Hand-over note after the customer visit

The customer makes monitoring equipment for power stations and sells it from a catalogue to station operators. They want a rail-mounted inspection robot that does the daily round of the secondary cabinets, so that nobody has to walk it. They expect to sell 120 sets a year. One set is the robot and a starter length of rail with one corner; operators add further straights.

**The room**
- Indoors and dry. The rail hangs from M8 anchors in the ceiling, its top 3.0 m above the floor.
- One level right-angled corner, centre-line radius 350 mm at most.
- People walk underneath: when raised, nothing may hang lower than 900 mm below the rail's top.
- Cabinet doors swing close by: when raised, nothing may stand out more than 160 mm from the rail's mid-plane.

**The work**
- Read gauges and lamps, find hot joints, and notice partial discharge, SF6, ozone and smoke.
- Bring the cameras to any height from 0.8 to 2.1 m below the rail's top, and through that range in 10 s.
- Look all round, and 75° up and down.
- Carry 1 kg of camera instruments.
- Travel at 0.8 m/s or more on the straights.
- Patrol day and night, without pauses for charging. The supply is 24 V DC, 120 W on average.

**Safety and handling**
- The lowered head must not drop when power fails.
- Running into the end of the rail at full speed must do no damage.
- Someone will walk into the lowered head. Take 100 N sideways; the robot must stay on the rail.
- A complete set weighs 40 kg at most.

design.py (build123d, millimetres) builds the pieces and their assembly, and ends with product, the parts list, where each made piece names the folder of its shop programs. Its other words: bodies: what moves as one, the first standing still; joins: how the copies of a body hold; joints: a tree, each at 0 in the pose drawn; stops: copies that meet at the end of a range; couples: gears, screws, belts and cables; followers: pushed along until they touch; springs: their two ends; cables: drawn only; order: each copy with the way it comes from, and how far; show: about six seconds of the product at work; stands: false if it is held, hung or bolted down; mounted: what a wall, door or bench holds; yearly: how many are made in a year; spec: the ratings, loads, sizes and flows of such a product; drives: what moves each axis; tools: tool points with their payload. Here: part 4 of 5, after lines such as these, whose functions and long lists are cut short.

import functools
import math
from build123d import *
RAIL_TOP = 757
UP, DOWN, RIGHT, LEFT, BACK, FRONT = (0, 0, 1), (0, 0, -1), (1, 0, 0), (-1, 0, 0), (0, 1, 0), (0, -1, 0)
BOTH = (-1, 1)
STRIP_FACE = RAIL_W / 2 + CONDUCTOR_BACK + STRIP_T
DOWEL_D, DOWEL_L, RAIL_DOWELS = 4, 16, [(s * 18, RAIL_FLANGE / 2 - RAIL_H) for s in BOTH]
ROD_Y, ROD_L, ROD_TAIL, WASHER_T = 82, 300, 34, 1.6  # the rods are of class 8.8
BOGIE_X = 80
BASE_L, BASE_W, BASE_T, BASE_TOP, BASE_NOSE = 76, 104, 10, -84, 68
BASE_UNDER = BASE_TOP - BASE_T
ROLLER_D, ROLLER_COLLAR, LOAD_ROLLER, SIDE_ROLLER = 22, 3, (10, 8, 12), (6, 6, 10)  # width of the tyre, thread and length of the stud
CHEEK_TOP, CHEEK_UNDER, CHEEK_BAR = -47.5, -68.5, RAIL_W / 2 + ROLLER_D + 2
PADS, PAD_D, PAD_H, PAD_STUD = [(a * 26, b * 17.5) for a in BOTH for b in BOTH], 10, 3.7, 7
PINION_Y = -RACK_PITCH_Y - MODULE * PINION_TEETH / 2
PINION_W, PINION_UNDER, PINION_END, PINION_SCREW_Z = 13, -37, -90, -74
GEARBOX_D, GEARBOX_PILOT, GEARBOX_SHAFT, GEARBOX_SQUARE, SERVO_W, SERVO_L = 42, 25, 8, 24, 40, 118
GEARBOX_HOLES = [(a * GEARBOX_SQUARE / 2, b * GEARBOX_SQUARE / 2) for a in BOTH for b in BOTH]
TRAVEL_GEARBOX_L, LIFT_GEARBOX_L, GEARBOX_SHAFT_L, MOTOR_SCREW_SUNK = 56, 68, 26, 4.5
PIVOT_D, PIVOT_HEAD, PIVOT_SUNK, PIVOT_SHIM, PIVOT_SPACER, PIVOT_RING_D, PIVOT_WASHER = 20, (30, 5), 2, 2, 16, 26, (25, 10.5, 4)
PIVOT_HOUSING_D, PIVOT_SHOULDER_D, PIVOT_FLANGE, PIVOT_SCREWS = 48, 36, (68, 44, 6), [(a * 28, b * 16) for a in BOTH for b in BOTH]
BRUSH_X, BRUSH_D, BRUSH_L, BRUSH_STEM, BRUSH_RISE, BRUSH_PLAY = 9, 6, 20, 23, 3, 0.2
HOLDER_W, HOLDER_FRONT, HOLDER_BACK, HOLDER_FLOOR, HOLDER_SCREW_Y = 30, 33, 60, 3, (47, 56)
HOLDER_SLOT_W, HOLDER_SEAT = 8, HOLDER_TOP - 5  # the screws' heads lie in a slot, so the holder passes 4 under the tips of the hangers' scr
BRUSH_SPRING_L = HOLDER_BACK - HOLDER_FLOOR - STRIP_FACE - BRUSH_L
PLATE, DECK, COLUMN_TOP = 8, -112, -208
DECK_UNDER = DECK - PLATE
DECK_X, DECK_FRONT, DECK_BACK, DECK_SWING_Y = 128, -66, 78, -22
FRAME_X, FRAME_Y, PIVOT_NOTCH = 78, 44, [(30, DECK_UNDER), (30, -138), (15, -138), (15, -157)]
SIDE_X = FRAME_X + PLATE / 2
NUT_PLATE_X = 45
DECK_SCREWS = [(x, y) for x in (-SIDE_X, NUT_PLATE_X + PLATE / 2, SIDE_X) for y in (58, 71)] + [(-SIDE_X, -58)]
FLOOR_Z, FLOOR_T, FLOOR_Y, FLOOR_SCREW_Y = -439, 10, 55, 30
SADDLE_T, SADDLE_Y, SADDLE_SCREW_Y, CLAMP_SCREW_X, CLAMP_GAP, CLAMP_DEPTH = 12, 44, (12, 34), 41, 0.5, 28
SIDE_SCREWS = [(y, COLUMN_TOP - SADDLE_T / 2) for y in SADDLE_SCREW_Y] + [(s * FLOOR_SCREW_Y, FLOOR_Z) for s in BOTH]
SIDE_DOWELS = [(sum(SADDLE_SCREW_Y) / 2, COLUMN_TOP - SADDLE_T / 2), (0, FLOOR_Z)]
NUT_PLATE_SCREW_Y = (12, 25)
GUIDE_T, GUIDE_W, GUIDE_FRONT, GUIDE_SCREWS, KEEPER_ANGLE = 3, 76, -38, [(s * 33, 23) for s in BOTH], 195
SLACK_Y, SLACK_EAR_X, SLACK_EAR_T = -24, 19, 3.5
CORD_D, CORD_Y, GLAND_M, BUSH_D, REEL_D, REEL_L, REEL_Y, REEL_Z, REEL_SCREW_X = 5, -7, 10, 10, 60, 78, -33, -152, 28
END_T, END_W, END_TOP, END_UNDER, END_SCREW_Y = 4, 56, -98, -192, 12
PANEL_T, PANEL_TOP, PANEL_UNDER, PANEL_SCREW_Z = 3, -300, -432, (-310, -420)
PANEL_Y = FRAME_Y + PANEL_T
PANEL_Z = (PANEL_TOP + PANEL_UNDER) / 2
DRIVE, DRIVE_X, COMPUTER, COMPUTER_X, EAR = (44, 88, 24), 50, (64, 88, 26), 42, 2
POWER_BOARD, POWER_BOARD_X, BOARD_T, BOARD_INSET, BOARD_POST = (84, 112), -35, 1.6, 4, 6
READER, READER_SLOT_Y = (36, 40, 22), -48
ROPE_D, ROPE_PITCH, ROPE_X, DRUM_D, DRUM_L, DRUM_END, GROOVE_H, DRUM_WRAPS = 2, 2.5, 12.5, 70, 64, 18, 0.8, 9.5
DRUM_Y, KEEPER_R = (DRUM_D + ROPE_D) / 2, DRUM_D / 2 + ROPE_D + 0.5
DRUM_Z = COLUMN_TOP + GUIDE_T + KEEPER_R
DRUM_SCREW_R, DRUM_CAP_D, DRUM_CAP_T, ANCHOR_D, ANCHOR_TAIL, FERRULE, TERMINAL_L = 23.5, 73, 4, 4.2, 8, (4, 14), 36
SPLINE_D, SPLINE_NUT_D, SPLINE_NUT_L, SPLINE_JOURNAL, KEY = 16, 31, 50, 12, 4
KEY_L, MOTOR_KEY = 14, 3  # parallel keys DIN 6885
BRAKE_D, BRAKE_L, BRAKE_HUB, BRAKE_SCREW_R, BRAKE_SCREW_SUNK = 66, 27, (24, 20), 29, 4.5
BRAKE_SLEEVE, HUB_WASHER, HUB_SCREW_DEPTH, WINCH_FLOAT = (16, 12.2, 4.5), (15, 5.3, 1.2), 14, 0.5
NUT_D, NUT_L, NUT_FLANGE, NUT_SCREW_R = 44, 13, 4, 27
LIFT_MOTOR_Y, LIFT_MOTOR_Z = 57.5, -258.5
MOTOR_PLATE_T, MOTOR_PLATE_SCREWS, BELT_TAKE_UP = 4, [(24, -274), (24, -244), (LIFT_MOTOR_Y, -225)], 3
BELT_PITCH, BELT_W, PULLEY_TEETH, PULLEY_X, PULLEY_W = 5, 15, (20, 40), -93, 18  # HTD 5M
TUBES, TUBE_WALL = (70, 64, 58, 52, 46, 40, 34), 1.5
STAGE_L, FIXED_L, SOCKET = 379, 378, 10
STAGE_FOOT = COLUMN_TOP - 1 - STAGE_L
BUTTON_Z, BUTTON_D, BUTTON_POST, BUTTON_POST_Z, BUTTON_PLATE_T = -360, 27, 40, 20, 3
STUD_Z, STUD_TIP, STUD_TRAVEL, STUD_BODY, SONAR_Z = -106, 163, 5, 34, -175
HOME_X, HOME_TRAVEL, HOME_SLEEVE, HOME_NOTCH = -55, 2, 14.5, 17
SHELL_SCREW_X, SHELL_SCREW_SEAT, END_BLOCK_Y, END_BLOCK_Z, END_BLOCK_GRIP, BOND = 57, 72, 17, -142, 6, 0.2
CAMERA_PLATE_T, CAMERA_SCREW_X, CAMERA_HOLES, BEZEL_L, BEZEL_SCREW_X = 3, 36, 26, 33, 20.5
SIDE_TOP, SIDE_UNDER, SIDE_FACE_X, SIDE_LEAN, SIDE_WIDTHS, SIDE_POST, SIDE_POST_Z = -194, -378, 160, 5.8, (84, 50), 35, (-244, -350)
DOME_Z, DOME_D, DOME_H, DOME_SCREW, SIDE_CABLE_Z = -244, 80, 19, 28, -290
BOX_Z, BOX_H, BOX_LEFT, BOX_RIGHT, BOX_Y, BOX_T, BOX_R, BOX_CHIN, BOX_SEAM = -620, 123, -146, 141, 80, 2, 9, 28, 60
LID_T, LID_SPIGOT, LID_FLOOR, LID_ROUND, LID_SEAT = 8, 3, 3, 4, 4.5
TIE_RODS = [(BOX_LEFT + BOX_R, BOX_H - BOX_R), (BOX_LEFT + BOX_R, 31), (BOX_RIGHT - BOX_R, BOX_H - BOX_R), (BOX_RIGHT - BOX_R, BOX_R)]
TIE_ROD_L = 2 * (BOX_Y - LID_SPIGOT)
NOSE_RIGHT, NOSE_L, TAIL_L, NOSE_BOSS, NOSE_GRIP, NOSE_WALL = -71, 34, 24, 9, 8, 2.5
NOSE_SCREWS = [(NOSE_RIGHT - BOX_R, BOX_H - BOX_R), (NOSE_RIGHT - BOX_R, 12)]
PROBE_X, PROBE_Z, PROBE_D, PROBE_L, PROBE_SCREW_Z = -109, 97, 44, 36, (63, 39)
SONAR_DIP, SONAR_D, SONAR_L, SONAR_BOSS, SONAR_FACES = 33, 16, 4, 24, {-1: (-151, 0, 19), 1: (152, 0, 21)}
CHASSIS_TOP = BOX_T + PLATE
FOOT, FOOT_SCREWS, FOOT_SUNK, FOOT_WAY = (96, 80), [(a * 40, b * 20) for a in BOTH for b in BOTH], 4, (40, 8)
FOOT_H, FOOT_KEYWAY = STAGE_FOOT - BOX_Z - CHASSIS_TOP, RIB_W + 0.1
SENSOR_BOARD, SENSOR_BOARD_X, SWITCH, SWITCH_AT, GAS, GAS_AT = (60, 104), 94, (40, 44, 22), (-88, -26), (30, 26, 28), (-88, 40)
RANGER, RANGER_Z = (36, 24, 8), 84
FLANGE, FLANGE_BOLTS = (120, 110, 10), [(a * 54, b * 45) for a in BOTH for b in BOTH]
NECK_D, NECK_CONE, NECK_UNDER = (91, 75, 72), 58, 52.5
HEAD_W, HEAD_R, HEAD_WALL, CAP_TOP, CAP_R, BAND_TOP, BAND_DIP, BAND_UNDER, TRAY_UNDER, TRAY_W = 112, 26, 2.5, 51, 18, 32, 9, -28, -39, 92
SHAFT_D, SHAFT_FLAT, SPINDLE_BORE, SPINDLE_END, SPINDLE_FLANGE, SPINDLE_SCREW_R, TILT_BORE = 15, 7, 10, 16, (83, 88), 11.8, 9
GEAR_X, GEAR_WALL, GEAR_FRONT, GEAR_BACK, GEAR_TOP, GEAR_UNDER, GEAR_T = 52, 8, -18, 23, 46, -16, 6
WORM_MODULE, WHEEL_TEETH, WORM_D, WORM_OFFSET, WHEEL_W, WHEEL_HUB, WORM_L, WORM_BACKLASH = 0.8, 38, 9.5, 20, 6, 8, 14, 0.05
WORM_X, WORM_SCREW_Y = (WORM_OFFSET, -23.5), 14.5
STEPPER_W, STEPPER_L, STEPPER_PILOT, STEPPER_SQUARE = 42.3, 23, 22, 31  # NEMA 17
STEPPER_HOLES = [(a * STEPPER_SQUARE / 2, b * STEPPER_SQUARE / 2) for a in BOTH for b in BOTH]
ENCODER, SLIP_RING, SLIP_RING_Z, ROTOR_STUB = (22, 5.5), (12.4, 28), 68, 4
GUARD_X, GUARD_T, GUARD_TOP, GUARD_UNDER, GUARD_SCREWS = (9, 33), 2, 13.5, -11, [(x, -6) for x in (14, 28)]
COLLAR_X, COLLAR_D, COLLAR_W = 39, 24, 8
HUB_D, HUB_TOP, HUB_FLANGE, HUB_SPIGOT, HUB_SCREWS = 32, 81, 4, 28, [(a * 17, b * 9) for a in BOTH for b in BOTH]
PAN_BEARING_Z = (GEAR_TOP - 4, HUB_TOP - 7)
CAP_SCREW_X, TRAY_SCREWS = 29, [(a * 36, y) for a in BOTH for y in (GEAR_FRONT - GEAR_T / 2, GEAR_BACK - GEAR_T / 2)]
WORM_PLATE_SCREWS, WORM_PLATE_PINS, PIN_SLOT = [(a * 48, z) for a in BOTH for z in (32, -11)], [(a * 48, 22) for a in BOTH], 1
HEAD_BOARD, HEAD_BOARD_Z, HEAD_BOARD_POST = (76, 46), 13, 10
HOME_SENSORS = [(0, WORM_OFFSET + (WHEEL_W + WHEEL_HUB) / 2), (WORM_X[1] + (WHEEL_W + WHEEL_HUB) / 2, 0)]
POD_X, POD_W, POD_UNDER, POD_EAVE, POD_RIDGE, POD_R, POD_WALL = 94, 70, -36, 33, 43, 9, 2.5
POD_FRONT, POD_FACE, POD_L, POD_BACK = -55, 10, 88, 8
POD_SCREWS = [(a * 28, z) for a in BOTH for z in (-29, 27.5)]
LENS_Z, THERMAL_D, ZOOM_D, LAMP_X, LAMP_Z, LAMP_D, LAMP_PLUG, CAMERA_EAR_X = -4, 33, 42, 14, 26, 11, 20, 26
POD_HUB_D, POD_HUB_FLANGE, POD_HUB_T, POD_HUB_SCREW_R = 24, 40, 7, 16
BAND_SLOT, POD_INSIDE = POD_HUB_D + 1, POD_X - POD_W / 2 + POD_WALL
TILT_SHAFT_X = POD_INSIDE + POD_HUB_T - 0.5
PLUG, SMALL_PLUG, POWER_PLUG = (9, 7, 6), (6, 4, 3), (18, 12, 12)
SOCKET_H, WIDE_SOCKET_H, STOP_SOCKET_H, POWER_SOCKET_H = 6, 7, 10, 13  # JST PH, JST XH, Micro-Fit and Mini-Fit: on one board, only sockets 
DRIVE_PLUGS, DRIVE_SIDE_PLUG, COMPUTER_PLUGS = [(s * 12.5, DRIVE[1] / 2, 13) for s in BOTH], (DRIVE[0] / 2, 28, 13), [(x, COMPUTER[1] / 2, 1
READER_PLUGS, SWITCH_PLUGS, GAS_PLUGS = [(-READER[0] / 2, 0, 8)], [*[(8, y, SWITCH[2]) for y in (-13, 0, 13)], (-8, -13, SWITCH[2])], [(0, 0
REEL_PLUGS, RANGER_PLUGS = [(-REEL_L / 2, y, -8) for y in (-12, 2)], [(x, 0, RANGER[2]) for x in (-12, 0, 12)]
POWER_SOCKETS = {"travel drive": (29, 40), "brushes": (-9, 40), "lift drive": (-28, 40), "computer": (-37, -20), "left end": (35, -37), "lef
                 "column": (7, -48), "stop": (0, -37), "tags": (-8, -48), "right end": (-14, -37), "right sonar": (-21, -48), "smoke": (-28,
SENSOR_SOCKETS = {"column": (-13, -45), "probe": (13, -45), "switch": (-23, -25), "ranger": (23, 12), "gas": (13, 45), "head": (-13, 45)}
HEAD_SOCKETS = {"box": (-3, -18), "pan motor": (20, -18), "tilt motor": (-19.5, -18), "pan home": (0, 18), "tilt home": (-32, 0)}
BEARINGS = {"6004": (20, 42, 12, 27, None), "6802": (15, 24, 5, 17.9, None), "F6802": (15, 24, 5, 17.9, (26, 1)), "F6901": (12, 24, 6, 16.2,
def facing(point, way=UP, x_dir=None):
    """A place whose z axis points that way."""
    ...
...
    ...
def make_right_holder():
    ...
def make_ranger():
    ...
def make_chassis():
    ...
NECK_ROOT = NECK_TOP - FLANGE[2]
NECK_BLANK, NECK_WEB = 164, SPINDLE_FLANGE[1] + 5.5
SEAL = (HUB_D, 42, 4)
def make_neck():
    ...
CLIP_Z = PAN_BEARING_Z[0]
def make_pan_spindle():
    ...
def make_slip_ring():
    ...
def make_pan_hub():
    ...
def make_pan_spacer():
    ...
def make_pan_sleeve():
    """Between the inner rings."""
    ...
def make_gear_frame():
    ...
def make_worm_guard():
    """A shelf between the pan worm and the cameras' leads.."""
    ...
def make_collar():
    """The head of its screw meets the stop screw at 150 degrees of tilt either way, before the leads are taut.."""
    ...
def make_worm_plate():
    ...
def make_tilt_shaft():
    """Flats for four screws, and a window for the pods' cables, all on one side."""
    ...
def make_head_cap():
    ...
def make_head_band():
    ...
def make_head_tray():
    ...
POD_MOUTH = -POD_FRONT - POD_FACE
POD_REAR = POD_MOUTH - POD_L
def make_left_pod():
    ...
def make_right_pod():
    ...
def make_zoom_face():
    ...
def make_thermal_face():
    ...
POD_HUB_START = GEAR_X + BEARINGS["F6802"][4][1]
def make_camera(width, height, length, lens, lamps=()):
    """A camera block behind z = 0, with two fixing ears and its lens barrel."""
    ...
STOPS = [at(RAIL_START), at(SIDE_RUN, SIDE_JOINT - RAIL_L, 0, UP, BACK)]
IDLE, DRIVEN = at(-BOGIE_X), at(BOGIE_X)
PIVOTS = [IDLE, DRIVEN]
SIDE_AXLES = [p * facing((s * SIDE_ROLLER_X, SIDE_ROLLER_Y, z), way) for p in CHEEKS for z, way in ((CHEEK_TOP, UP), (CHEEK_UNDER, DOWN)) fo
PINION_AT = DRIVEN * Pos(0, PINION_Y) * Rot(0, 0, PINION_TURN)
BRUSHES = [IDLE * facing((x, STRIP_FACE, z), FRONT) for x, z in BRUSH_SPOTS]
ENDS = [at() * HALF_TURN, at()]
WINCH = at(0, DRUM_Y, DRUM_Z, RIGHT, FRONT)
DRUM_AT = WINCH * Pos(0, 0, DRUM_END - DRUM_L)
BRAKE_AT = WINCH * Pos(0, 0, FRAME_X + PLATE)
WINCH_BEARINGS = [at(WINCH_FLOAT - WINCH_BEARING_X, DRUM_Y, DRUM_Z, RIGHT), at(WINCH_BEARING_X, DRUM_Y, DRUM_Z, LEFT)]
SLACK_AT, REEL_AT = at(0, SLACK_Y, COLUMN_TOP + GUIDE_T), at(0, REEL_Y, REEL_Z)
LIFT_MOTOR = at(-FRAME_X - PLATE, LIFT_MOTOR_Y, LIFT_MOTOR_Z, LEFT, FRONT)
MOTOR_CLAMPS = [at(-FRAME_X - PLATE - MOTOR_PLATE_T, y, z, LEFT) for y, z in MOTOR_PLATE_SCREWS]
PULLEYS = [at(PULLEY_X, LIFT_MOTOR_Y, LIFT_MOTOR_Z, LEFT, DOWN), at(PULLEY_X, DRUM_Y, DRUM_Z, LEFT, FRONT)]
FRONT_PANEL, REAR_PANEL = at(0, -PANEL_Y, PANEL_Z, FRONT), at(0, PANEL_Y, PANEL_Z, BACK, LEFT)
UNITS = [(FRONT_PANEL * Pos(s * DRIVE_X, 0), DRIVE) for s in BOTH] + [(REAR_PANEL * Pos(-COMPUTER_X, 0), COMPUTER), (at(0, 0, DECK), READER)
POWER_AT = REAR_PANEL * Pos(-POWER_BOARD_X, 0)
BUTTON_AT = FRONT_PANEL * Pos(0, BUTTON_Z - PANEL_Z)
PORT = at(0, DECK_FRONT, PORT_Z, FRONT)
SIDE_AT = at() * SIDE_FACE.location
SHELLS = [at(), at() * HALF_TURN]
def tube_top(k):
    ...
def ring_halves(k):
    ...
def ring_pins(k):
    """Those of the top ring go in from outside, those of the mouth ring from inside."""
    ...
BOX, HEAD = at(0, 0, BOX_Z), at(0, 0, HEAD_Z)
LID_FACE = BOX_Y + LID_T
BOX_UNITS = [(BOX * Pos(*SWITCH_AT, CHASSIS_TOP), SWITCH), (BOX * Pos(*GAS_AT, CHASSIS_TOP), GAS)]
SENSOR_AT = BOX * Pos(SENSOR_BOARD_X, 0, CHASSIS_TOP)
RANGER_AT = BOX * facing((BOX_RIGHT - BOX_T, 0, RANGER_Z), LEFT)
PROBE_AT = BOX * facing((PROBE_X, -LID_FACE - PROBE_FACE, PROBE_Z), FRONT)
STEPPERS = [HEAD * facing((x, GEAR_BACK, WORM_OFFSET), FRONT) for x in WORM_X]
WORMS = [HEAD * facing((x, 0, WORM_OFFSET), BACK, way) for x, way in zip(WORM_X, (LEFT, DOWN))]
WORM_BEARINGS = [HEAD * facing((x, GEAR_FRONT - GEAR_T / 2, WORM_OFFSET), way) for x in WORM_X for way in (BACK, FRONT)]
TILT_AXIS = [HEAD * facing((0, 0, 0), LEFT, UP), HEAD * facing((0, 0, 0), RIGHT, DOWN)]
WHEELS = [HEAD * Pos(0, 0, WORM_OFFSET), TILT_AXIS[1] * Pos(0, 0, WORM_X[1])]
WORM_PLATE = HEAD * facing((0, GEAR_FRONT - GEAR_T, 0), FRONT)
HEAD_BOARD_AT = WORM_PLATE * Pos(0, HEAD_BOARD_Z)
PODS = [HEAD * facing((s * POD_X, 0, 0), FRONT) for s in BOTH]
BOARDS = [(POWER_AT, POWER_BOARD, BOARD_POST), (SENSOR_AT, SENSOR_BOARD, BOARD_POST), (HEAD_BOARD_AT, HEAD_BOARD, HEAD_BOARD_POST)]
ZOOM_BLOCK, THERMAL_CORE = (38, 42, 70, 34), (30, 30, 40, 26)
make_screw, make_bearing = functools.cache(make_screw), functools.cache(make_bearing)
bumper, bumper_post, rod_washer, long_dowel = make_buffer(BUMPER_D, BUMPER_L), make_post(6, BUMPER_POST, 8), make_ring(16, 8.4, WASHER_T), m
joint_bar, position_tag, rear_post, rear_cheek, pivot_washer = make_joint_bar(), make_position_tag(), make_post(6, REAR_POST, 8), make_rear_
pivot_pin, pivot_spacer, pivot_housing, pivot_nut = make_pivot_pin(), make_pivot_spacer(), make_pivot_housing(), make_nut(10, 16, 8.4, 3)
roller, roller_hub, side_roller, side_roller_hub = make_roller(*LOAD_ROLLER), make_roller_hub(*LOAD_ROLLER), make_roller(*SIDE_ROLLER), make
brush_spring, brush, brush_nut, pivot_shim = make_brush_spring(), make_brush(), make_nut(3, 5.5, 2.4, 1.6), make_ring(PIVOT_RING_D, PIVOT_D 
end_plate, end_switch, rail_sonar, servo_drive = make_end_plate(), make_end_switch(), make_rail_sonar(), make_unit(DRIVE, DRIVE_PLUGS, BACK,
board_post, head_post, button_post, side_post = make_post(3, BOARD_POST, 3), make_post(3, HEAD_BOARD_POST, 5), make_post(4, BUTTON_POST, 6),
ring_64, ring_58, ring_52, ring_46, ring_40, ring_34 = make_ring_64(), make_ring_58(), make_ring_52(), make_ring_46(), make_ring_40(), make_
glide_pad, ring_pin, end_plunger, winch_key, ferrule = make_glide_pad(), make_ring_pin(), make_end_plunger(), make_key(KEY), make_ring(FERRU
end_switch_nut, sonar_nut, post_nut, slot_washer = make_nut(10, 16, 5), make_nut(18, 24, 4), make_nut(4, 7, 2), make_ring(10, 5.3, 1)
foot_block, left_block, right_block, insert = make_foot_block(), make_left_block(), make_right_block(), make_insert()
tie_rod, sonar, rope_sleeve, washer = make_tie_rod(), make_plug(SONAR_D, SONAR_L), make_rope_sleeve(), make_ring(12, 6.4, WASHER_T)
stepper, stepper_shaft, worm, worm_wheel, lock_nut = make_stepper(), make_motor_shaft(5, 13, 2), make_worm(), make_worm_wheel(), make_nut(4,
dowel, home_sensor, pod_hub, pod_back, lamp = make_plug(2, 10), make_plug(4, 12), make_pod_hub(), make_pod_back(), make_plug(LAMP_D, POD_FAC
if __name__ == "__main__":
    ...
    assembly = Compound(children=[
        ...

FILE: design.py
        *[p * Pos(0, 0, ROLLER_COLLAR) * side_roller for p in SIDE_AXLES],  # Side roller
        *[p * Pos(x, y, BASE_TOP) * glide_pad for p in PIVOTS for x, y in PADS],  # Glide pad
        *[p * Pos(0, 0, BASE_TOP - PIVOT_SUNK) * pivot_pin for p in PIVOTS],  # Pivot pin
        *[p * Pos(0, 0, PIVOT_TOP) * pivot_shim for p in PIVOTS],  # Pivot shim
        *[p * Pos(0, 0, PIVOT_UNDER + BEARINGS["6004"][2]) * pivot_spacer for p in PIVOTS],  # Pivot spacer
        *[p * Pos(0, 0, DECK_UNDER) * pivot_housing for p in PIVOTS],  # Pivot housing
        *[p * Pos(0, 0, z) * make_bearing("6004") for z in (PIVOT_TOP - BEARINGS["6004"][2], PIVOT_UNDER) for p in PIVOTS],  # Pivot bearing
        *[p * facing((0, 0, PIVOT_UNDER), DOWN) * pivot_washer for p in PIVOTS],  # Pivot washer
        *[p * facing((0, 0, PIVOT_UNDER - PIVOT_WASHER[2]), DOWN) * pivot_nut for p in PIVOTS],  # Pivot nut
        *[p * facing((x, y, DECK_UNDER - PIVOT_FLANGE[2]), DOWN) * make_screw(5, 16) for p in PIVOTS for x, y in PIVOT_SCREWS],  # Pivot screw
        DRIVEN * Pos(0, PINION_Y, BASE_UNDER) * make_gearmotor(TRAVEL_GEARBOX_L),  # Travel motor-1
        PINION_AT * Pos(0, 0, BASE_UNDER) * make_motor_shaft(GEARBOX_SHAFT, GEARBOX_SHAFT_L, 3),  # Travel motor shaft-1
        *[DRIVEN * Pos(x, PINION_Y + y, BASE_TOP - MOTOR_SCREW_SUNK) * make_screw(4, 16) for x, y in GEARBOX_HOLES],  # Travel motor screw
        PINION_AT * Pos(0, 0, CHEEK_TOP - 5) * make_bearing("6802", "outer"),  # Pinion bearing outer-1
        PINION_AT * Pos(0, 0, CHEEK_TOP - 5) * make_bearing("6802", "inner"),  # Pinion bearing inner-1
        PINION_AT * make_pinion(),  # Pinion-1
        PINION_AT * facing((0, -8, PINION_SCREW_Z), FRONT) * make_screw(5, 5, "set"),  # Pinion set screw-1
        IDLE * make_brush_holder(),  # Brush holder-1
        *[IDLE * Pos(0, y, HOLDER_SEAT) * make_screw(4, 45) for y in HOLDER_SCREW_Y],  # Holder screw
        *[p * Pos(0, 0, -BRUSH_L - BRUSH_SPRING_L) * brush_spring for p in BRUSHES],  # Brush spring
        *[p * brush for p in BRUSHES],  # Collector brush
        *[p * facing((0, 0, STRIP_FACE - HOLDER_BACK - BRUSH_RISE), DOWN) * brush_nut for p in BRUSHES],  # Brush nut

        at() * make_top_plate(),  # Top plate-1
        at() * make_left_plate(),  # Left plate-1
        at() * make_right_plate(),  # Right plate-1
        at() * make_nut_plate(),  # Nut plate-1
        at() * make_floor_plate(),  # Floor plate-1
        at() * make_column_saddle(),  # Column saddle-1
        at() * make_column_clamp(),  # Column clamp-1
        at() * make_rope_guide(),  # Rope guide-1
        at(0, CORD_Y, COLUMN_TOP + GUIDE_T) * make_cable_bush(),  # Cable bush-1
        *[at(x, y, DECK) * make_screw(5, 20) for x, y in DECK_SCREWS],  # Top plate screw
        *[at(s * (FRAME_X + PLATE), y, z, (s, 0, 0)) * make_screw(5, 20) for s in BOTH for y, z in SIDE_SCREWS],  # Frame screw
        *[at(s * (FRAME_X - DOWEL_L / 2), y, z, (s, 0, 0)) * long_dowel for s in BOTH for y, z in SIDE_DOWELS],  # Frame dowel
        *[at(NUT_PLATE_X + PLATE / 2, y, COLUMN_TOP - SADDLE_T, DOWN) * make_screw(4, 20) for y in NUT_PLATE_SCREW_Y],  # Nut plate screw
        *[at(s * CLAMP_SCREW_X, -CLAMP_DEPTH, COLUMN_TOP - SADDLE_T / 2, FRONT) * make_screw(5, 40) for s in BOTH],  # Clamp screw
        *[at(x, y, COLUMN_TOP - SADDLE_T, DOWN) * make_screw(4, 16) for x, y in GUIDE_SCREWS],  # Rope guide screw
        SLACK_AT * make_slack_switch(),  # Slack rope switch-1
        *[SLACK_AT * Pos(s * SLACK_EAR_X, 0, SLACK_EAR_T) * make_screw(3, 6, "button") for s in BOTH],  # Slack switch screw
        REEL_AT * make_cable_reel(),  # Cable reel-1
        *[at(s * REEL_SCREW_X, REEL_Y, DECK) * make_screw(4, 16) for s in BOTH],  # Reel screw
        at(0, CORD_Y, STAGE_FOOT - SOCKET) * make_gland(),  # Cable gland-1
        *[p * end_plate for p in ENDS],  # End plate
        *[p * facing((DECK_X + END_T, s * END_SCREW_Y, DECK - PLATE / 2), RIGHT) * make_screw(4, 12) for p in ENDS for s in BOTH],  # End plate screw
        *[p * facing((DECK_X + END_T, 0, STUD_Z), RIGHT) * end_switch for p in ENDS],  # End switch
        *[p * facing((DECK_X + END_T, 0, STUD_Z), RIGHT) * end_plunger for p in ENDS],  # End plunger
        *[p * facing((DECK_X + END_T, 0, STUD_Z), RIGHT) * end_switch_nut for p in ENDS],  # End switch nut
        *[p * facing((DECK_X + END_T, 0, SONAR_Z), RIGHT) * rail_sonar for p in ENDS],  # Rail sonar
        *[p * facing((DECK_X + END_T, 0, SONAR_Z), RIGHT) * sonar_nut for p in ENDS],  # Sonar nut
        at(HOME_X, 0, BOX_Z + BOX_H) * make_home_switch(),  # Home switch-1
        at(HOME_X, 0, BOX_Z + BOX_H) * make_home_plunger(),  # Home plunger-1
        at(HOME_X, 0, FLOOR_Z - FLOOR_T / 2, DOWN) * make_ring(15, 12.2, HOME_SLEEVE),  # Home switch sleeve-1
        at(HOME_X, 0, FLOOR_Z - FLOOR_T / 2 - HOME_SLEEVE, DOWN) * make_nut(12, 15, 8),  # Home switch nut-1

        WINCH * make_spline_shaft(),  # Spline shaft-1
        DRUM_AT * Pos(0, 0, DRUM_SPIGOT) * make_spline_nut(),  # Spline nut-1
        DRUM_AT * make_drum(),  # Drum-1
        *[DRUM_AT * p * facing((-ANCHOR_TAIL, 0, 0), RIGHT) * ferrule for p in ANCHORS],  # Rope ferrule
        *[DRUM_AT * p * Pos(0, 0, FERRULE[0] / 2 + 6) * make_screw(4, 6, "set") for p in ANCHORS],  # Rope set screw
        DRUM_AT * facing((0, 0, 0), DOWN) * make_drum_cap(),  # Drum cap-1
        WINCH * Pos(0, 0, DRUM_END) * make_traverse_screw(),  # Traverse screw-1
        *[DRUM_AT * facing((x, y, z), way) * make_screw(4, 12, "sunk") for z, way in ((-DRUM_CAP_T, DOWN), (DRUM_L + DRUM_CAP_T, UP)) for x, y in DRUM_SCREWS],  # Drum screw
        WINCH * Pos(0, 0, NUT_FACE) * make_traverse_nut(),  # Traverse nut-1
        *[WINCH * Pos(x, y, NUT_FACE + NUT_FLANGE) * make_screw(4, 12) for x, y in circle(NUT_SCREW_R, 4)],  # Traverse nut screw
        *[p * make_bearing("F6901", "outer") for p in WINCH_BEARINGS],  # Winch bearing outer
        *[p * make_bearing("F6901", "inner") for p in WINCH_BEARINGS],  # Winch bearing inner
        *[WINCH * p * winch_key for p in WINCH_KEYS],  # Winch key
        BRAKE_AT * make_brake(),  # Drum brake-1
        WINCH * Pos(0, 0, BRAKE_HUB_X) * make_brake_hub(),  # Drum brake hub-1
        WINCH * Pos(0, 0, WINCH_BEARING_X) * make_ring(*BRAKE_SLEEVE),  # Brake sleeve-1
        WINCH * Pos(0, 0, HUB_END) * make_ring(*HUB_WASHER),  # Hub washer-1
        WINCH * Pos(0, 0, HUB_END + HUB_WASHER[2]) * make_screw(5, 12),  # Hub screw-1
        *[BRAKE_AT * Pos(x, y, BRAKE_L - BRAKE_SCREW_SUNK) * make_screw(4, 30) for x, y in BRAKE_SCREWS],  # Brake screw
        LIFT_MOTOR * make_gearmotor(LIFT_GEARBOX_L),  # Lift motor-1
        LIFT_MOTOR * make_motor_shaft(GEARBOX_SHAFT, GEARBOX_SHAFT_L, 3, MOTOR_KEY_AT),  # Lift motor shaft-1
        LIFT_MOTOR * MOTOR_KEY_AT * make_key(MOTOR_KEY),  # Motor key-1
        at() * make_motor_plate(),  # Motor plate-1
        *[LIFT_MOTOR * Pos(x, y, MOTOR_PLATE_T) * make_screw(4, 12, "button") for x, y in GEARBOX_HOLES],  # Lift motor screw
        *[p * slot_washer for p in MOTOR_CLAMPS],  # Motor plate washer
        *[p * Pos(0, 0, 1) * make_screw(5, 12) for p in MOTOR_CLAMPS],  # Motor plate screw
        PULLEYS[0] * make_pulley(PULLEY_TEETH[0], GEARBOX_SHAFT, MOTOR_KEY, flanged=True),  # Motor pulley-1
        PULLEYS[1] * make_pulley(PULLEY_TEETH[1], SPLINE_JOURNAL, KEY, flanged=False),  # Winch pulley-1
        *[p * facing((flat + 10, 0, PULLEY_W / 2), RIGHT) * make_screw(5, 10, "set") for p, flat in zip(PULLEYS, (3, SPLINE_JOURNAL / 2 - 1))],  # Pulley set screw
        at(PULLEY_X - PULLEY_W / 2, DRUM_Y, DRUM_Z, LEFT, (0, LIFT_MOTOR_Y - DRUM_Y, LIFT_MOTOR_Z - DRUM_Z)) * make_belt(),  # Lift belt-1

        FRONT_PANEL * Pos(0, 0, -PANEL_T) * make_front_panel(),  # Front panel-1
        REAR_PANEL * Pos(0, 0, -PANEL_T) * make_rear_panel(),  # Rear panel-1
        *[p * Pos(s * SIDE_X, z - PANEL_Z) * make_screw(4, 10, "button") for p in (FRONT_PANEL, REAR_PANEL) for s in BOTH for z in PANEL_SCREW_Z],  # Panel screw
        *[p * servo_drive for p, _ in UNITS[:2]],  # Servo drive
        UNITS[2][0] * make_unit(COMPUTER, COMPUTER_PLUGS, BACK),  # Computer-1
        UNITS[3][0] * make_unit(READER, READER_PLUGS, LEFT),  # Tag reader-1
        *[p * Pos(x, y, EAR) * make_screw(3, 6, "button") for p, size in UNITS + BOX_UNITS for x, y in ears(size)],  # Unit screw
        *[p * Pos(x, y) * board_post for p, size, _ in BOARDS[:2] for x, y in corners(size)],  # Board post
        *[HEAD_BOARD_AT * Pos(x, y) * head_post for x, y in corners(HEAD_BOARD)],  # Head board post
        POWER_AT * Pos(0, 0, BOARD_POST) * make_power_board(),  # Power board-1
        SENSOR_AT * Pos(0, 0, BOARD_POST) * make_sensor_board(),  # Sensor board-1
        HEAD_BOARD_AT * Pos(0, 0, HEAD_BOARD_POST) * make_head_board(),  # Head board-1
        *[p * Pos(x, y, post + BOARD_T) * make_screw(3, 6, "button") for p, size, post in BOARDS for x, y in corners(size)],  # Board screw
        *[BUTTON_AT * Pos(0, s * BUTTON_POST_Z) * button_post for s in BOTH],  # Button post
        *[BUTTON_AT * facing((0, s * BUTTON_POST_Z, -PANEL_T), DOWN) * post_nut for s in BOTH],  # Button post nut
        BUTTON_AT * Pos(0, 0, BUTTON_POST) * make_button_plate(),  # Button plate-1
        *[BUTTON_AT * Pos(0, s * BUTTON_POST_Z, BUTTON_POST + BUTTON_PLATE_T) * make_screw(4, 10, "button") for s in BOTH],  # Button plate screw
        BUTTON_AT * Pos(0, 0, BUTTON_POST + BUTTON_PLATE_T) * make_button(),  # Stop button-1
        BUTTON_AT * Pos(0, 0, BUTTON_POST - 3) * make_nut(22, 25, 3),  # Button nut-1
        PORT * make_camera_plate(),  # Camera plate-1
        *[at(s * CAMERA_SCREW_X, DECK_FRONT - CAMERA_PLATE_T, DECK - PLATE / 2, FRONT) * make_screw(4, 10, "button") for s in BOTH],  # Camera plate screw
        PORT * make_front_camera(),  # Front camera-1
        *[PORT * facing((x, y, -3.5), DOWN) * make_screw(2, 6) for x, y in corners((CAMERA_HOLES,) * 2, 0)],  # Front camera screw
        PORT * Pos(0, 0, CAMERA_PLATE_T) * make_port_bezel(),  # Port bezel-1

        *[PORT * facing((s * BEZEL_SCREW_X, 0, 0), DOWN) * make_screw(3, 10) for s in BOTH],  # Bezel screw
        PORT * Pos(0, 0, CAMERA_PLATE_T + BEZEL_L - 4) * make_plug(36, 2),  # Port window-1

        SHELLS[0] * make_front_shell(),  # Front shell-1
        SHELLS[1] * make_rear_shell(),  # Rear shell-1
        *[p * foot_block for p in SHELLS],  # Shell foot block
        *[p * left_block for p in SHELLS],  # Shell left block
        *[p * right_block for p in SHELLS],  # Shell right block
        *[p * facing((s * SHELL_SCREW_X, -SHELL_SCREW_SEAT, FLOOR_Z), FRONT) * make_screw(4, 25) for p in SHELLS for s in BOTH],  # Shell screw
        *[p * facing((s * (DECK_X + END_T + END_BLOCK_GRIP), -END_BLOCK_Y, END_BLOCK_Z), (s, 0, 0)) * make_screw(4, 10) for p in SHELLS for s in BOTH],  # Shell end screw
        *[at(FRAME_X + PLATE, 0, z, RIGHT) * side_post for z in SIDE_POST_Z],  # Side post
        at() * make_side_housing(),  # Side housing-1
        *[at(SIDE_SEAT + 8, 0, z, RIGHT) * make_screw(4, 16) for z in SIDE_POST_Z],  # Side housing screw
        SIDE_AT * Pos(0, -75, -3) * make_antenna(),  # Antenna-1
        *[SIDE_AT * Pos(s * DOME_SCREW, 0) * insert for s in BOTH],  # Insert
        SIDE_AT * make_smoke_detector(),  # Smoke detector-1
        *[SIDE_AT * Pos(s * DOME_SCREW, 0, 3) * make_screw(3, 8) for s in BOTH],  # Detector screw

        at(0, 0, tube_top(0)) * make_tube_70(),  # Tube 70-1
        at(0, 0, tube_top(1)) * make_tube_64(),  # Tube 64-1
        at(0, 0, tube_top(2)) * make_tube_58(),  # Tube 58-1
        at(0, 0, tube_top(3)) * make_tube_52(),  # Tube 52-1
        at(0, 0, tube_top(4)) * make_tube_46(),  # Tube 46-1
        at(0, 0, tube_top(5)) * make_tube_40(),  # Tube 40-1
        at(0, 0, tube_top(6)) * make_tube_34(),  # Tube 34-1
        *[p * ring_64 for p in ring_halves(1)],  # Guide ring 64
        *[p * ring_58 for p in ring_halves(2)],  # Guide ring 58
        *[p * ring_52 for p in ring_halves(3)],  # Guide ring 52
        *[p * ring_46 for p in ring_halves(4)],  # Guide ring 46
        *[p * ring_40 for p in ring_halves(5)],  # Guide ring 40
        *[p * ring_34 for p in ring_halves(6)],  # Guide ring 34
        *[p * ring_pin for k in range(1, len(TUBES)) for p in ring_pins(k)],  # Ring pin

        BOX * Pos(0, 0, CHASSIS_TOP) * make_column_foot(),  # Column foot-1
        *[BOX * Pos(x, y, CHASSIS_TOP + FOOT_H - FOOT_SUNK) * make_screw(5, 25) for x, y in FOOT_SCREWS],  # Foot screw
        at(0, -key_root(-1), STAGE_FOOT - SOCKET / 2, FRONT) * make_dog_screw(),  # Foot set screw-1
        at(0, 0, STAGE_FOOT) * make_column_well(),  # Column well-1
        *[BOX * Pos(s * ROPE_X, 0, CHASSIS_TOP) * rope_sleeve for s in BOTH],  # Rope sleeve
        *[BOX * facing((s * ROPE_X, 0, CHASSIS_TOP + FOOT_WAY[1]), DOWN) * lock_nut for s in BOTH],  # Rope nut
        BOX * make_chassis(),  # Box chassis-1
        BOX * make_box_tray(),  # Box tray-1
        BOX * make_box_hood(),  # Box hood-1
        BOX * Pos(0, -TIE_ROD_L / 2) * make_front_lid(),  # Front lid-1
        BOX * Pos(0, TIE_ROD_L / 2) * make_rear_lid(),  # Rear lid-1
        *[BOX * facing((x, -TIE_ROD_L / 2, z), BACK) * tie_rod for x, z in TIE_RODS],  # Tie rod
        BOX * Pos(0, -LID_FACE) * make_probe_nose(),  # Probe nose-1
        BOX * Pos(0, LID_FACE) * make_probe_tail(),  # Probe tail-1
        *[BOX * facing((x, s * (LID_FACE - LID_SEAT), z), (0, s, 0)) * make_screw(4, 16) for s in BOTH for x, z in TIE_RODS[2:]],  # Lid screw
        *[BOX * facing((x, s * (LID_FACE + NOSE_GRIP), z), (0, s, 0)) * make_screw(4, 30) for s in BOTH for x, z in TIE_RODS[:2]],  # Long nose screw
        *[BOX * facing((x, s * (LID_FACE + NOSE_GRIP), z), (0, s, 0)) * make_screw(4, 16) for s in BOTH for x, z in NOSE_SCREWS],  # Nose screw
        PROBE_AT * make_probe(),  # Discharge probe-1
        *[PROBE_AT * Pos(0, z - PROBE_Z, -4) * make_screw(3, 12) for z in PROBE_SCREW_Z],  # Probe screw
        BOX * make_left_holder(),  # Left sonar holder-1
        BOX * make_right_holder(),  # Right sonar holder-1
        *[BOX * facing(SONAR_FACES[s], SONAR_WAYS[s], BACK) * Pos(0, 0, -SONAR_L) * sonar for s in BOTH],  # Box sonar
        BOX_UNITS[0][0] * make_unit(SWITCH, SWITCH_PLUGS, UP),  # Network switch-1
        BOX_UNITS[1][0] * make_unit(GAS, GAS_PLUGS, UP),  # Gas sensor-1
        RANGER_AT * make_ranger(),  # Sonar module-1

        HEAD * make_neck(),  # Neck-1
        *[HEAD * facing((x, y, NECK_ROOT), DOWN) * washer for x, y in FLANGE_BOLTS],  # Flange washer
        *[HEAD * facing((x, y, NECK_ROOT - WASHER_T), DOWN) * make_screw(6, 20) for x, y in FLANGE_BOLTS],  # Flange bolt
        HEAD * make_pan_spindle(),  # Pan spindle-1
        *[HEAD * Pos(x, y, NECK_WEB) * make_screw(3, 10) for x, y in circle(SPINDLE_SCREW_R, 4, 45)],  # Spindle screw
        HEAD * Pos(0, 0, SLIP_RING_Z) * make_slip_ring(),  # Slip ring-1
        HEAD * Pos(0, 0, SLIP_RING_Z - ROTOR_STUB) * make_plug(7, ROTOR_STUB + 9.5),  # Slip ring rotor-1
        HEAD * Pos(0, 0, NECK_CONE) * make_ring(SEAL[1], SEAL[0], SEAL[2]),  # Pan seal-1
        HEAD * Pos(0, 0, CLIP_Z - 1) * make_circlip(),  # Circlip-1
        HEAD * make_pan_hub(),  # Pan hub-1
        *[HEAD * Pos(x, y, GEAR_TOP + HUB_FLANGE) * make_screw(3, 10) for x, y in HUB_SCREWS],  # Pan hub screw
        *[HEAD * Pos(0, 0, z) * make_bearing("6802", "outer") for z in PAN_BEARING_Z],  # Pan bearing outer
        *[HEAD * Pos(0, 0, z) * make_bearing("6802", "inner") for z in PAN_BEARING_Z],  # Pan bearing inner
        HEAD * Pos(0, 0, CLIP_Z + BEARINGS["6802"][2]) * make_pan_spacer(),  # Pan spacer-1
        HEAD * Pos(0, 0, CLIP_Z + BEARINGS["6802"][2]) * make_pan_sleeve(),  # Pan sleeve-1
        HEAD * make_gear_frame(),  # Gear frame-1
        *[p * stepper for p in STEPPERS],  # Stepper
        *[p * Rot(0, 0, turn) * stepper_shaft for p, turn in zip(STEPPERS, (0, 90))],  # Stepper shaft
        *[p * Pos(x, y, GEAR_T) * make_screw(3, 10, "sunk") for p in STEPPERS for x, y in STEPPER_HOLES],  # Stepper screw
        *[p * worm for p in WORMS],  # Worm
        *[p * facing((0, -5, WORM_SCREW_Y), FRONT) * make_screw(3, 3, "set") for p in WORMS],  # Worm set screw
        *[p * make_bearing("F695", "outer") for p in WORM_BEARINGS],  # Worm bearing outer
        *[p * make_bearing("F695", "inner") for p in WORM_BEARINGS],  # Worm bearing inner
        *[p * Pos(0, 0, BEARINGS["F695"][2]) * lock_nut for p in WORM_BEARINGS[1::2]],  # Worm nut
        *[p * worm_wheel for p in WHEELS],  # Worm wheel
        *[p * facing((0, -12, (WHEEL_W + WHEEL_HUB) / 2), FRONT) * make_screw(4, 5, "set") for p in WHEELS],  # Wheel set screw
        HEAD * make_worm_plate(),  # Worm plate-1
        *[WORM_PLATE * Pos(x, z) * make_screw(3, 12) for x, z in WORM_PLATE_SCREWS],  # Worm plate screw
        *[WORM_PLATE * Pos(x, z, -GEAR_T - 5) * dowel for x, z in WORM_PLATE_PINS],  # Dowel
        *[WORM_PLATE * Pos(x, z, -10.5) * home_sensor for x, z in HOME_SENSORS],  # Home sensor
        TILT_AXIS[1] * make_tilt_shaft(),  # Tilt shaft-1
        TILT_AXIS[1] * Pos(0, 0, COLLAR_X - COLLAR_W / 2) * make_collar(),  # Tilt collar-1
        TILT_AXIS[1] * facing((0, -SHAFT_FLAT - 6, COLLAR_X), FRONT) * make_screw(4, 6),  # Collar screw-1
        HEAD * facing((COLLAR_X, GEAR_BACK - GEAR_T, 0), FRONT) * make_screw(4, 5),  # Tilt stop screw-1
        HEAD * make_worm_guard(),  # Worm guard-1
        *[HEAD * facing((x, GEAR_BACK - GEAR_T - GUARD_T, z), FRONT) * make_screw(3, 6, "button") for x, z in GUARD_SCREWS],  # Guard screw
        *[p * Pos(0, 0, POD_HUB_START - 5) * make_bearing("F6802", "outer") for p in TILT_AXIS],  # Tilt bearing outer
        *[p * Pos(0, 0, POD_HUB_START - 5) * make_bearing("F6802", "inner") for p in TILT_AXIS],  # Tilt bearing inner
        HEAD * make_head_cap(),  # Head cap-1
        *[HEAD * Pos(s * CAP_SCREW_X, 0, CAP_TOP) * make_screw(3, 10, "sunk") for s in BOTH],  # Cap screw
        HEAD * make_head_band(),  # Head band-1
        HEAD * make_head_tray(),  # Head tray-1
        *[HEAD * facing((x, y, GEAR_UNDER - 5), DOWN) * make_screw(3, 10) for x, y in TRAY_SCREWS],  # Tray screw

        *[p * pod_hub for p in TILT_AXIS],  # Pod hub
        *[p * facing((0, -SHAFT_FLAT - 8, POD_INSIDE + POD_HUB_T / 2), FRONT) * make_screw(4, 8, "set") for p in TILT_AXIS],  # Pod set screw
        *[p * facing((x, y, POD_INSIDE - POD_WALL), DOWN) * make_screw(3, 8, "sunk") for p in TILT_AXIS for x, y in circle(POD_HUB_SCREW_R, 4, 45)],  # Pod hub screw
        PODS[0] * make_left_pod(),  # Left pod-1
        PODS[1] * make_right_pod(),  # Right pod-1
        PODS[0] * make_zoom_face(),  # Zoom pod face-1
        PODS[1] * make_thermal_face(),  # Thermal pod face-1
        *[p * pod_back for p in PODS],  # Pod back
        *[p * Pos(x, y, POD_MOUTH + POD_FACE - 4) * make_screw(3, 12) for p in PODS for x, y in POD_SCREWS],  # Pod face screw
        *[p * facing((x, y, POD_REAR - 4), DOWN) * make_screw(3, 10) for p in PODS for x, y in POD_SCREWS],  # Pod back screw
        PODS[0] * Pos(0, LENS_Z, POD_MOUTH) * make_camera(*ZOOM_BLOCK, (-LAMP_X, LAMP_X)),  # Zoom camera-1
        PODS[1] * Pos(0, LENS_Z, POD_MOUTH) * make_camera(*THERMAL_CORE),  # Thermal camera-1
        *[p * facing((s * CAMERA_EAR_X, LENS_Z, POD_MOUTH - 3), DOWN) * make_screw(3, 8) for p in PODS for s in BOTH],  # Pod camera screw
        PODS[0] * Pos(0, LENS_Z, POD_MOUTH + POD_FACE - 4) * make_plug(ZOOM_D - 0.2, 2),  # Zoom window-1
        PODS[1] * Pos(0, LENS_Z, POD_MOUTH + POD_FACE - 4) * make_plug(THERMAL_D - 0.2, 2),  # Thermal window-1
        *[PODS[0] * Pos(s * LAMP_X, LAMP_Z, POD_MOUTH) * lamp for s in BOTH],  # Fill lamp
    ])


# ---------------------------------------------------------------- cables

def pt(x, y, z):
    return [x, y, z + RAIL_TOP]


def on(place, *points):
    """Points given on a placed piece, counted from the top of the rail."""
    return [tuple((place * Pos(*p)).position - Vector(0, 0, RAIL_TOP)) for p in points]


def socket(board, spot, reach, height=SOCKET_H):
    """The mouth of a socket on a board, and the first corner above it."""
    place, _, post = BOARDS[board]
    return on(place, (*spot, post + BOARD_T + height), (*spot, post + BOARD_T + reach))


def run(d, *corners):
    """Straight runs between corners that are bent at a little over three diameters; a name says which body carries the next ones."""
    body, points = None, []
    for corner in corners:
        if isinstance(corner, str):
            body = corner
        else:
            points.append((body, Vector(pt(*corner))))
    ways = [(b - a).normalized() for (_, a), (_, b) in zip(points, points[1:])]
    legs = [(*points[0], ways[0])]
    for (body, corner), before, after in zip(points[1:], ways, ways[1:]):
        tangent = 3.2 * d * math.tan(math.radians(before.get_angle(after)) / 2)
        legs += [(body, corner - before * tangent, before), (body, corner + after * tangent, after)]
    return [*legs, (*points[-1], ways[-1])]


def helix(place, radius, start, pitch, first, last, bodies):
    """Quarter turns round the z axis of a place, shared out among the bodies that carry them."""
    legs = []
    for k in range(first, last + 1):
        spot = place * Rot(0, 0, 90 * k) * Pos(radius, 0, start + pitch * k / 4)
        way = (spot * Pos(0, 2 * math.pi * radius, pitch)).position - spot.position
        legs.append((bodies[(k - first) * len(bodies) // (last - first + 1)], spot.position, way.normalized()))
    return legs


def cable(d, finish, legs):
    return {"d": d, "finish": finish, "through": [[body, list(point), list(way)] for body, point, way in legs]}


def lead(d, *corners, finish="black rubber"):
    return cable(d, finish, run(d, *corners))


LANE_Y, DUCT_Z, HEAVY_Z, DECK_LANE_Z, BOX_LANE, HEAD_LANE = 89, -293, -287, -106, 30, 15


def from_power(name, z, height=SOCKET_H, y=LANE_Y):
    """From a socket of the power board up its own lane behind the frame."""
    mouth, corner = socket(0, POWER_SOCKETS[name], y - PANEL_Y - BOARD_POST - BOARD_T, height)
    return "trolley", mouth, corner, (*corner[:2], z)


def from_sensors(name, reach=BOX_LANE, height=SOCKET_H):
    return "box", *socket(1, SENSOR_SOCKETS[name], reach, height)


def from_head(name, reach=HEAD_LANE):
    return "head", *socket(2, HEAD_SOCKETS[name], reach)


def into(place, spot, way, reach, plug=PLUG):
    """The last corner before a plug, and the plug's back."""
    return on(place, *[Vector(spot) + Vector(way) * (plug[2] + more) for more in (reach, 0)])


def brush_lead(k):
    """Each brush has a contact of its own. The leads drop inboard of the bogie, free enough for its swivel, and run down behind the frame."""
    (x, y), outer, minus = POWER_SOCKETS["brushes"], *divmod(k, 2)
    lane, stem = 83 - 3.5 * minus, -BRUSH_L - BRUSH_STEM
    mouth, corner = socket(0, (x + 2.75 * BOTH[outer], y + 2.1 * BOTH[minus]), lane - PANEL_Y - BOARD_POST - BOARD_T, POWER_SOCKET_H)
    start, turn = on(BRUSHES[k], (0, 0, stem), (0, 0, stem - 12 + 3.5 * minus))
    return lead(2.5, "trolley", start, turn, (turn[0] + 16, turn[1], -50), (corner[0], lane, -92), corner, mouth, finish="black rubber" if minus else "red rubber")


def camera_leads(k, spot, in_box, in_head, camera):
    """From the network switch to the slip ring, and from its rotor in a slack loop, through the tilt shaft, to the camera."""
    side = BOTH[k]
    return [lead(2, "box", *into(BOX_UNITS[0][0], SWITCH_PLUGS[2 - k], UP, 12 + 5 * k)[::-1], *on(BOX, *in_box, (*spot, in_box[-1][2])), *on(HEAD, (*spot, SLIP_RING_TOP)), finish="blue rubber"),
            lead(2, "head", *on(HEAD, (*spot, SLIP_RING_Z - ROTOR_STUB), (*spot, 12), *in_head[:-1]), "pods", *on(HEAD, in_head[-1], (side * (TILT_SHAFT_X + 4.5), -2, 0), (side * (TILT_SHAFT_X + 4.5), 39, LENS_Z)),
                 *into(PODS[k], (0, LENS_Z, POD_MOUTH - camera[2]), DOWN, 36 + POD_MOUTH - camera[2], SMALL_PLUG), finish="blue rubber")]


def rope_tail(anchor):
    """From the end of its hole in the drum, round the hole's lip into the groove."""
    spots = [DRUM_AT * anchor * Pos(x, 0, 0) for x in (-ANCHOR_TAIL, ANCHOR_R - 2.8)]
    spots.append(DRUM_AT * Rot(0, 0, 58) * anchor * Pos(0, 0, DRUM_Y - ANCHOR_R))
    return [("winch", p.position, Plane(p).x_dir) for p in spots]


ROPE_END, CORD_END, SLIP_RING_TOP = BOX_Z + CHASSIS_TOP + TERMINAL_L, CHASSIS_TOP + FOOT_WAY[1], SLIP_RING_Z + SLIP_RING[1]
ropes = [cable(ROPE_D, "steel", [*rope_tail(anchor), *helix(DRUM_AT, DRUM_Y, DRUM_L - DRUM_END + s * ROPE_X, ROPE_PITCH, 1 - round(4 * DRUM_WRAPS), 0, ["winch"]),
                                 *run(ROPE_D, "trolley", (s * ROPE_X, 0, COLUMN_TOP), "box", (s * ROPE_X, 0, ROPE_END))]) for s, anchor in zip(BOTH, ANCHORS)]

# 24 V, 12 A: a supply, behind it a contactor that the stop buttons on the wall open, feeds the conductor strips by the terminal at the rail's end; two brushes a pole, each with its own contact; 15 A fuse on the power board.
# The robot draws about 5 A at work; the controller never runs both servos over their rated 6 A at once.
#   Drives, 24 V, 10 A fuse, behind the stop relay: two servo drives, each by two contacts a pole. Each drives its motor (6 A, 14 A peak) and brake and reads its encoder by one cable;
#     the lift drive also opens the drum's brake, and shuts it when the drum's encoder and the motor's disagree.
#   Head, 24 V, 1.5 A fuse, behind the same relay: down the column, through the sensor board and the slip ring to the head board, which has a 1 A driver for each stepper, and reads their encoders and home sensors (3.3 V).
#   The power board's controller switches the precharge on (75 ohms, 0.6 s at most), closes the relay at 95% and switches the precharge off; only then are the head and the drives' torque-off inputs fed.
#     With relay and precharge off the drives are dead, and the controller sees if the relay has stuck. One contact of the stop button cuts the relay's coil and the precharge, the other the torque-off inputs.
#   Controls, 24 V, 4 A fuse, held up for 20 ms by a capacitor:
#     24 V, 0.5 A fuse: rail sonars, end, home and slack rope switches, smoke detector and tag reader, read by the power board's controller
#     24 V, 0.5 A fuse: the logic and the encoders of both servo drives, which keep their positions through a stop
#     12 V, 2 A from the power board's converter: computer, and through it the front camera
#     24 V, 2 A fuse, down the column to the sensor board: 12 V, 1 A for the network switch, which feeds both pod cameras and, through the zoom camera, the lamps; 5 V, 0.3 A for gas sensor, probe and sonar module
# The column's cable has nine cores: box, head, ground, the CAN pair, and the two pairs of 100BASE-TX, which run from the computer to the network switch without touching a board.
cables = [
    lead(8, "rail", *on(STOPS[1], FEED_INLET, (*FEED_INLET[:2], ROD_L))),
    *ropes, *map(brush_lead, range(len(BRUSHES))),
    lead(3.5, *from_power("column", DUCT_Z), (-47, -45, DUCT_Z), (-60, -45, -250), *into(REEL_AT, REEL_PLUGS[0], LEFT, 15)),
    lead(3.5, "trolley", *into(REEL_AT, REEL_PLUGS[1], LEFT, 12)[::-1], (-55, -31, -240), (-44, -20, -282), (-40, 30, -290), (0, 52, -296), *into(UNITS[2][0], COMPUTER_PLUGS[3], BACK, 20), finish="blue rubber"),
    lead(CORD_D, "trolley", *on(REEL_AT, (0, CORD_Y - REEL_Y, -26)), "box", *on(BOX, (0, CORD_Y, CORD_END))),
    lead(3, "box", *on(BOX, (1, CORD_Y, CORD_END), (1, CORD_Y, 8), (5, -45, 8), (5, -45, CHASSIS_TOP + BOARD_POST + BOARD_T + BOX_LANE)), *from_sensors("column")[:0:-1]),
    lead(3, "box", *on(BOX, (-1, CORD_Y, CORD_END), (-1, CORD_Y, 8), (-3, -50, 8), (-3, -50, 66)), *into(BOX_UNITS[0][0], SWITCH_PLUGS[3], UP, 28), finish="blue rubber"),
    lead(6, *from_power("travel drive", HEAVY_Z, POWER_SOCKET_H, 87), *into(UNITS[0][0], DRIVE_PLUGS[0], BACK, 23, POWER_PLUG)),
    lead(6, *from_power("lift drive", HEAVY_Z, POWER_SOCKET_H, 87), (39, 76, HEAVY_Z), *into(UNITS[1][0], DRIVE_PLUGS[0], BACK, 23, POWER_PLUG)),
    lead(7, "trolley", (BOGIE_X, PINION_Y - 26, -266), (BOGIE_X, PINION_Y - 26, -290), *into(UNITS[0][0], DRIVE_PLUGS[1], BACK, 24, POWER_PLUG), finish="orange rubber"),
    lead(7, "trolley", (FRAME_X - PLATE, LIFT_MOTOR_Y, -285), (41, LIFT_MOTOR_Y, -285), *into(UNITS[1][0], DRIVE_PLUGS[1], BACK, 25, POWER_PLUG), finish="orange rubber"),
    lead(4, "trolley", *into(BRAKE_AT, (0, BRAKE_D / 2 - 1, BRAKE_L / 2), BACK, 16)[::-1], (100, -16, -222), (100, -16, -338), *into(UNITS[1][0], DRIVE_SIDE_PLUG, RIGHT, 22)),
    lead(2, *from_power("slack", DUCT_Z), (-52, -38, DUCT_Z), (-52, -42, -197), *into(SLACK_AT, (0, -7, 8), FRONT, 9, SMALL_PLUG)),
    lead(4, *from_power("computer", -300, WIDE_SOCKET_H, 85), *into(UNITS[2][0], COMPUTER_PLUGS[0], BACK, 16)),
    lead(3, "trolley", *into(PORT, (0, -16, -9), FRONT, 35)[::-1], (46, -26, -252), (64, 0, -262), (64, 10, -294), *into(UNITS[2][0], COMPUTER_PLUGS[1], BACK, 22), finish="blue rubber"),
    lead(1.2, "trolley", *on(SIDE_AT, (3, -55, -3.6), (3, -44, -5)), (120, 3, SIDE_CABLE_Z - 1), (98, 50, -304), *into(UNITS[2][0], COMPUTER_PLUGS[2], BACK, 12)),
    lead(2, *from_power("stop", DUCT_Z, STOP_SOCKET_H), (-38, -20, DUCT_Z), (-15, -51, DUCT_Z), (-15, -51, BUTTON_Z), *on(BUTTON_AT, (0, 0, 4), (0, 0, BUTTON_POST + BUTTON_PLATE_T - 30))),
    lead(2, *from_power("home", DUCT_Z), (HOME_X, 0, DUCT_Z), (HOME_X, 0, BOX_Z + BOX_H + 78)),
    lead(3, *from_power("left sonar", DUCT_Z), (-70, -8, DUCT_Z), (-68, -4, SONAR_Z), (-98, 0, SONAR_Z), (-DECK_X + 14, 0, SONAR_Z)),
    lead(3, *from_power("right sonar", -215), (94, 84, -210), (94, 0, -210), (94, 0, SONAR_Z), (DECK_X - 14, 0, SONAR_Z)),
    *[lead(2, *from_power(name, z), *more, (s * 117, 62, DECK_LANE_Z), (s * 117, 0, STUD_Z), (s * (STUD_TIP - STUD_TRAVEL - STUD_BODY), 0, STUD_Z))
      for s, name, z, more in ((-1, "left end", DECK_LANE_Z, []), (1, "right end", -190, [(68, LANE_Y, -150), (68, LANE_Y, DECK_LANE_Z)]))],
    lead(3, *from_power("tags", DECK + 8), *into(UNITS[3][0], READER_PLUGS[0], LEFT, 11)),
    lead(2, *from_power("smoke", -272, y=LANE_Y + 2), (70, LANE_Y - 1, -290), (112, 55, -296), (114, -2, SIDE_CABLE_Z), (146, -2, SIDE_CABLE_Z), *on(SIDE_AT, (0, -20, -10), (0, -20, 0))),

    lead(3, *from_sensors("switch", 42), *on(BOX, (40, -44, 60)), *into(BOX_UNITS[0][0], SWITCH_PLUGS[0], UP, 22), finish="blue rubber"),
    lead(3, *from_sensors("probe", PROBE_Z - CHASSIS_TOP - BOARD_POST - BOARD_T), *on(PROBE_AT, (0, 0, -PROBE_L - 40), (0, 0, -PROBE_L))),
    lead(2.5, *from_sensors("gas", 46), *into(BOX_UNITS[1][0], GAS_PLUGS[0], UP, 20)),
    lead(2.5, *from_sensors("ranger", RANGER_Z - CHASSIS_TOP - BOARD_POST - BOARD_T), *into(RANGER_AT, RANGER_PLUGS[1], UP, 0, SMALL_PLUG)[1:]),
    lead(2, "box", *into(RANGER_AT, RANGER_PLUGS[0], UP, 8, SMALL_PLUG)[::-1], *on(BOX, (120, -2, 44)), *on(BOX * facing(SONAR_FACES[1], SONAR_WAYS[1], BACK), (0, 0, -27), (0, 0, -SONAR_L))),
    lead(2, "box", *into(RANGER_AT, RANGER_PLUGS[2], UP, 8, SMALL_PLUG)[::-1], *on(BOX, (20, 44, 74), (-30, 44, 74), (-122, 8, 74), (-122, 0, 24)), *on(BOX * facing(SONAR_FACES[-1], SONAR_WAYS[-1], BACK), (0, 0, -9), (0, 0, -SONAR_L))),
    lead(2.5, *from_sensors("head", height=WIDE_SOCKET_H), *on(BOX, (4, 45, 48), (4, 45, 7), (0, 1.8, 7)), *on(HEAD, (0, 1.8, SLIP_RING_TOP))),
    lead(2.5, "head", *on(HEAD, (0, 1.8, SLIP_RING_Z - ROTOR_STUB), (0, 1.8, 14), (0, 12.5, 9), (-3, 12.5, -23), (-3, -50.6, -23)), *from_head("box")[:0:-1]),
    *camera_leads(0, (1.6, -1), [(-48, 38, 50), (-9, 45, 50), (-9, 45, 12), (4, 14, 12)], [(3, -14, 6), (3, -15, -17), (30, -13, -17), (30, -12, 1.5), (14, -2, 1.5), (-16, -2, 0)], ZOOM_BLOCK),

    *camera_leads(1, (-1.6, -1), [(-50, -42, 55), (-10, -45, 48), (-10, -45, 5)], [(-7, -14, 6), (-7, -11, -11), (7, -11, -11), (11, -11, -1.5), (22, -2, -1.5), (38, -2, 0)], THERMAL_CORE),

    *[lead(2.5, *from_head(name), *on(HEAD, (x, -50.6, -23), (x, GEAR_BACK + 13, -23), (x, GEAR_BACK + 13, WORM_OFFSET - STEPPER_W / 2 - 5))) for name, x in zip(("pan motor", "tilt motor"), WORM_X)],
    lead(1.2, *from_head("pan home", 11), *on(WORM_PLATE, (0, 40, 22), (0, 40, 6), (*HOME_SENSORS[0], 6), (*HOME_SENSORS[0], 1.5))),
    lead(1.2, *from_head("tilt home", 11), *on(WORM_PLATE, (-42, HEAD_BOARD_Z, 21), (-42, 8, 6), (*HOME_SENSORS[1], 6), (*HOME_SENSORS[1], 1.5))),
    *[lead(1.2, "pods", *on(PODS[0], (s * LAMP_X, LAMP_Z, POD_MOUTH)), *into(PODS[0], (s * LAMP_X, LENS_Z + ZOOM_BLOCK[1] / 2, POD_MOUTH - LAMP_PLUG), BACK, 6, SMALL_PLUG)) for s in BOTH],
]


# ---------------------------------------------------------------- product

def n(name, *numbers):
    return [f"{name}-{k}" for k in numbers or (1,)]


def span(name, first, last):
    return n(name, *range(first, last + 1))


def put(way, *copies, travel=60, **more):
    return {"put": [c for some in copies for c in ([some] if isinstance(some, str) else some)], "from": list(way), "travel": travel, **more}


def group(name, first, *steps):
    return {"group": name, "steps": [{"put": [first] if isinstance(first, str) else first}, *steps]}


def members(*steps):
    return [c for step in steps for c in (members(*step["steps"]) if "group" in step else step["put"]) if c[0] != "@"]
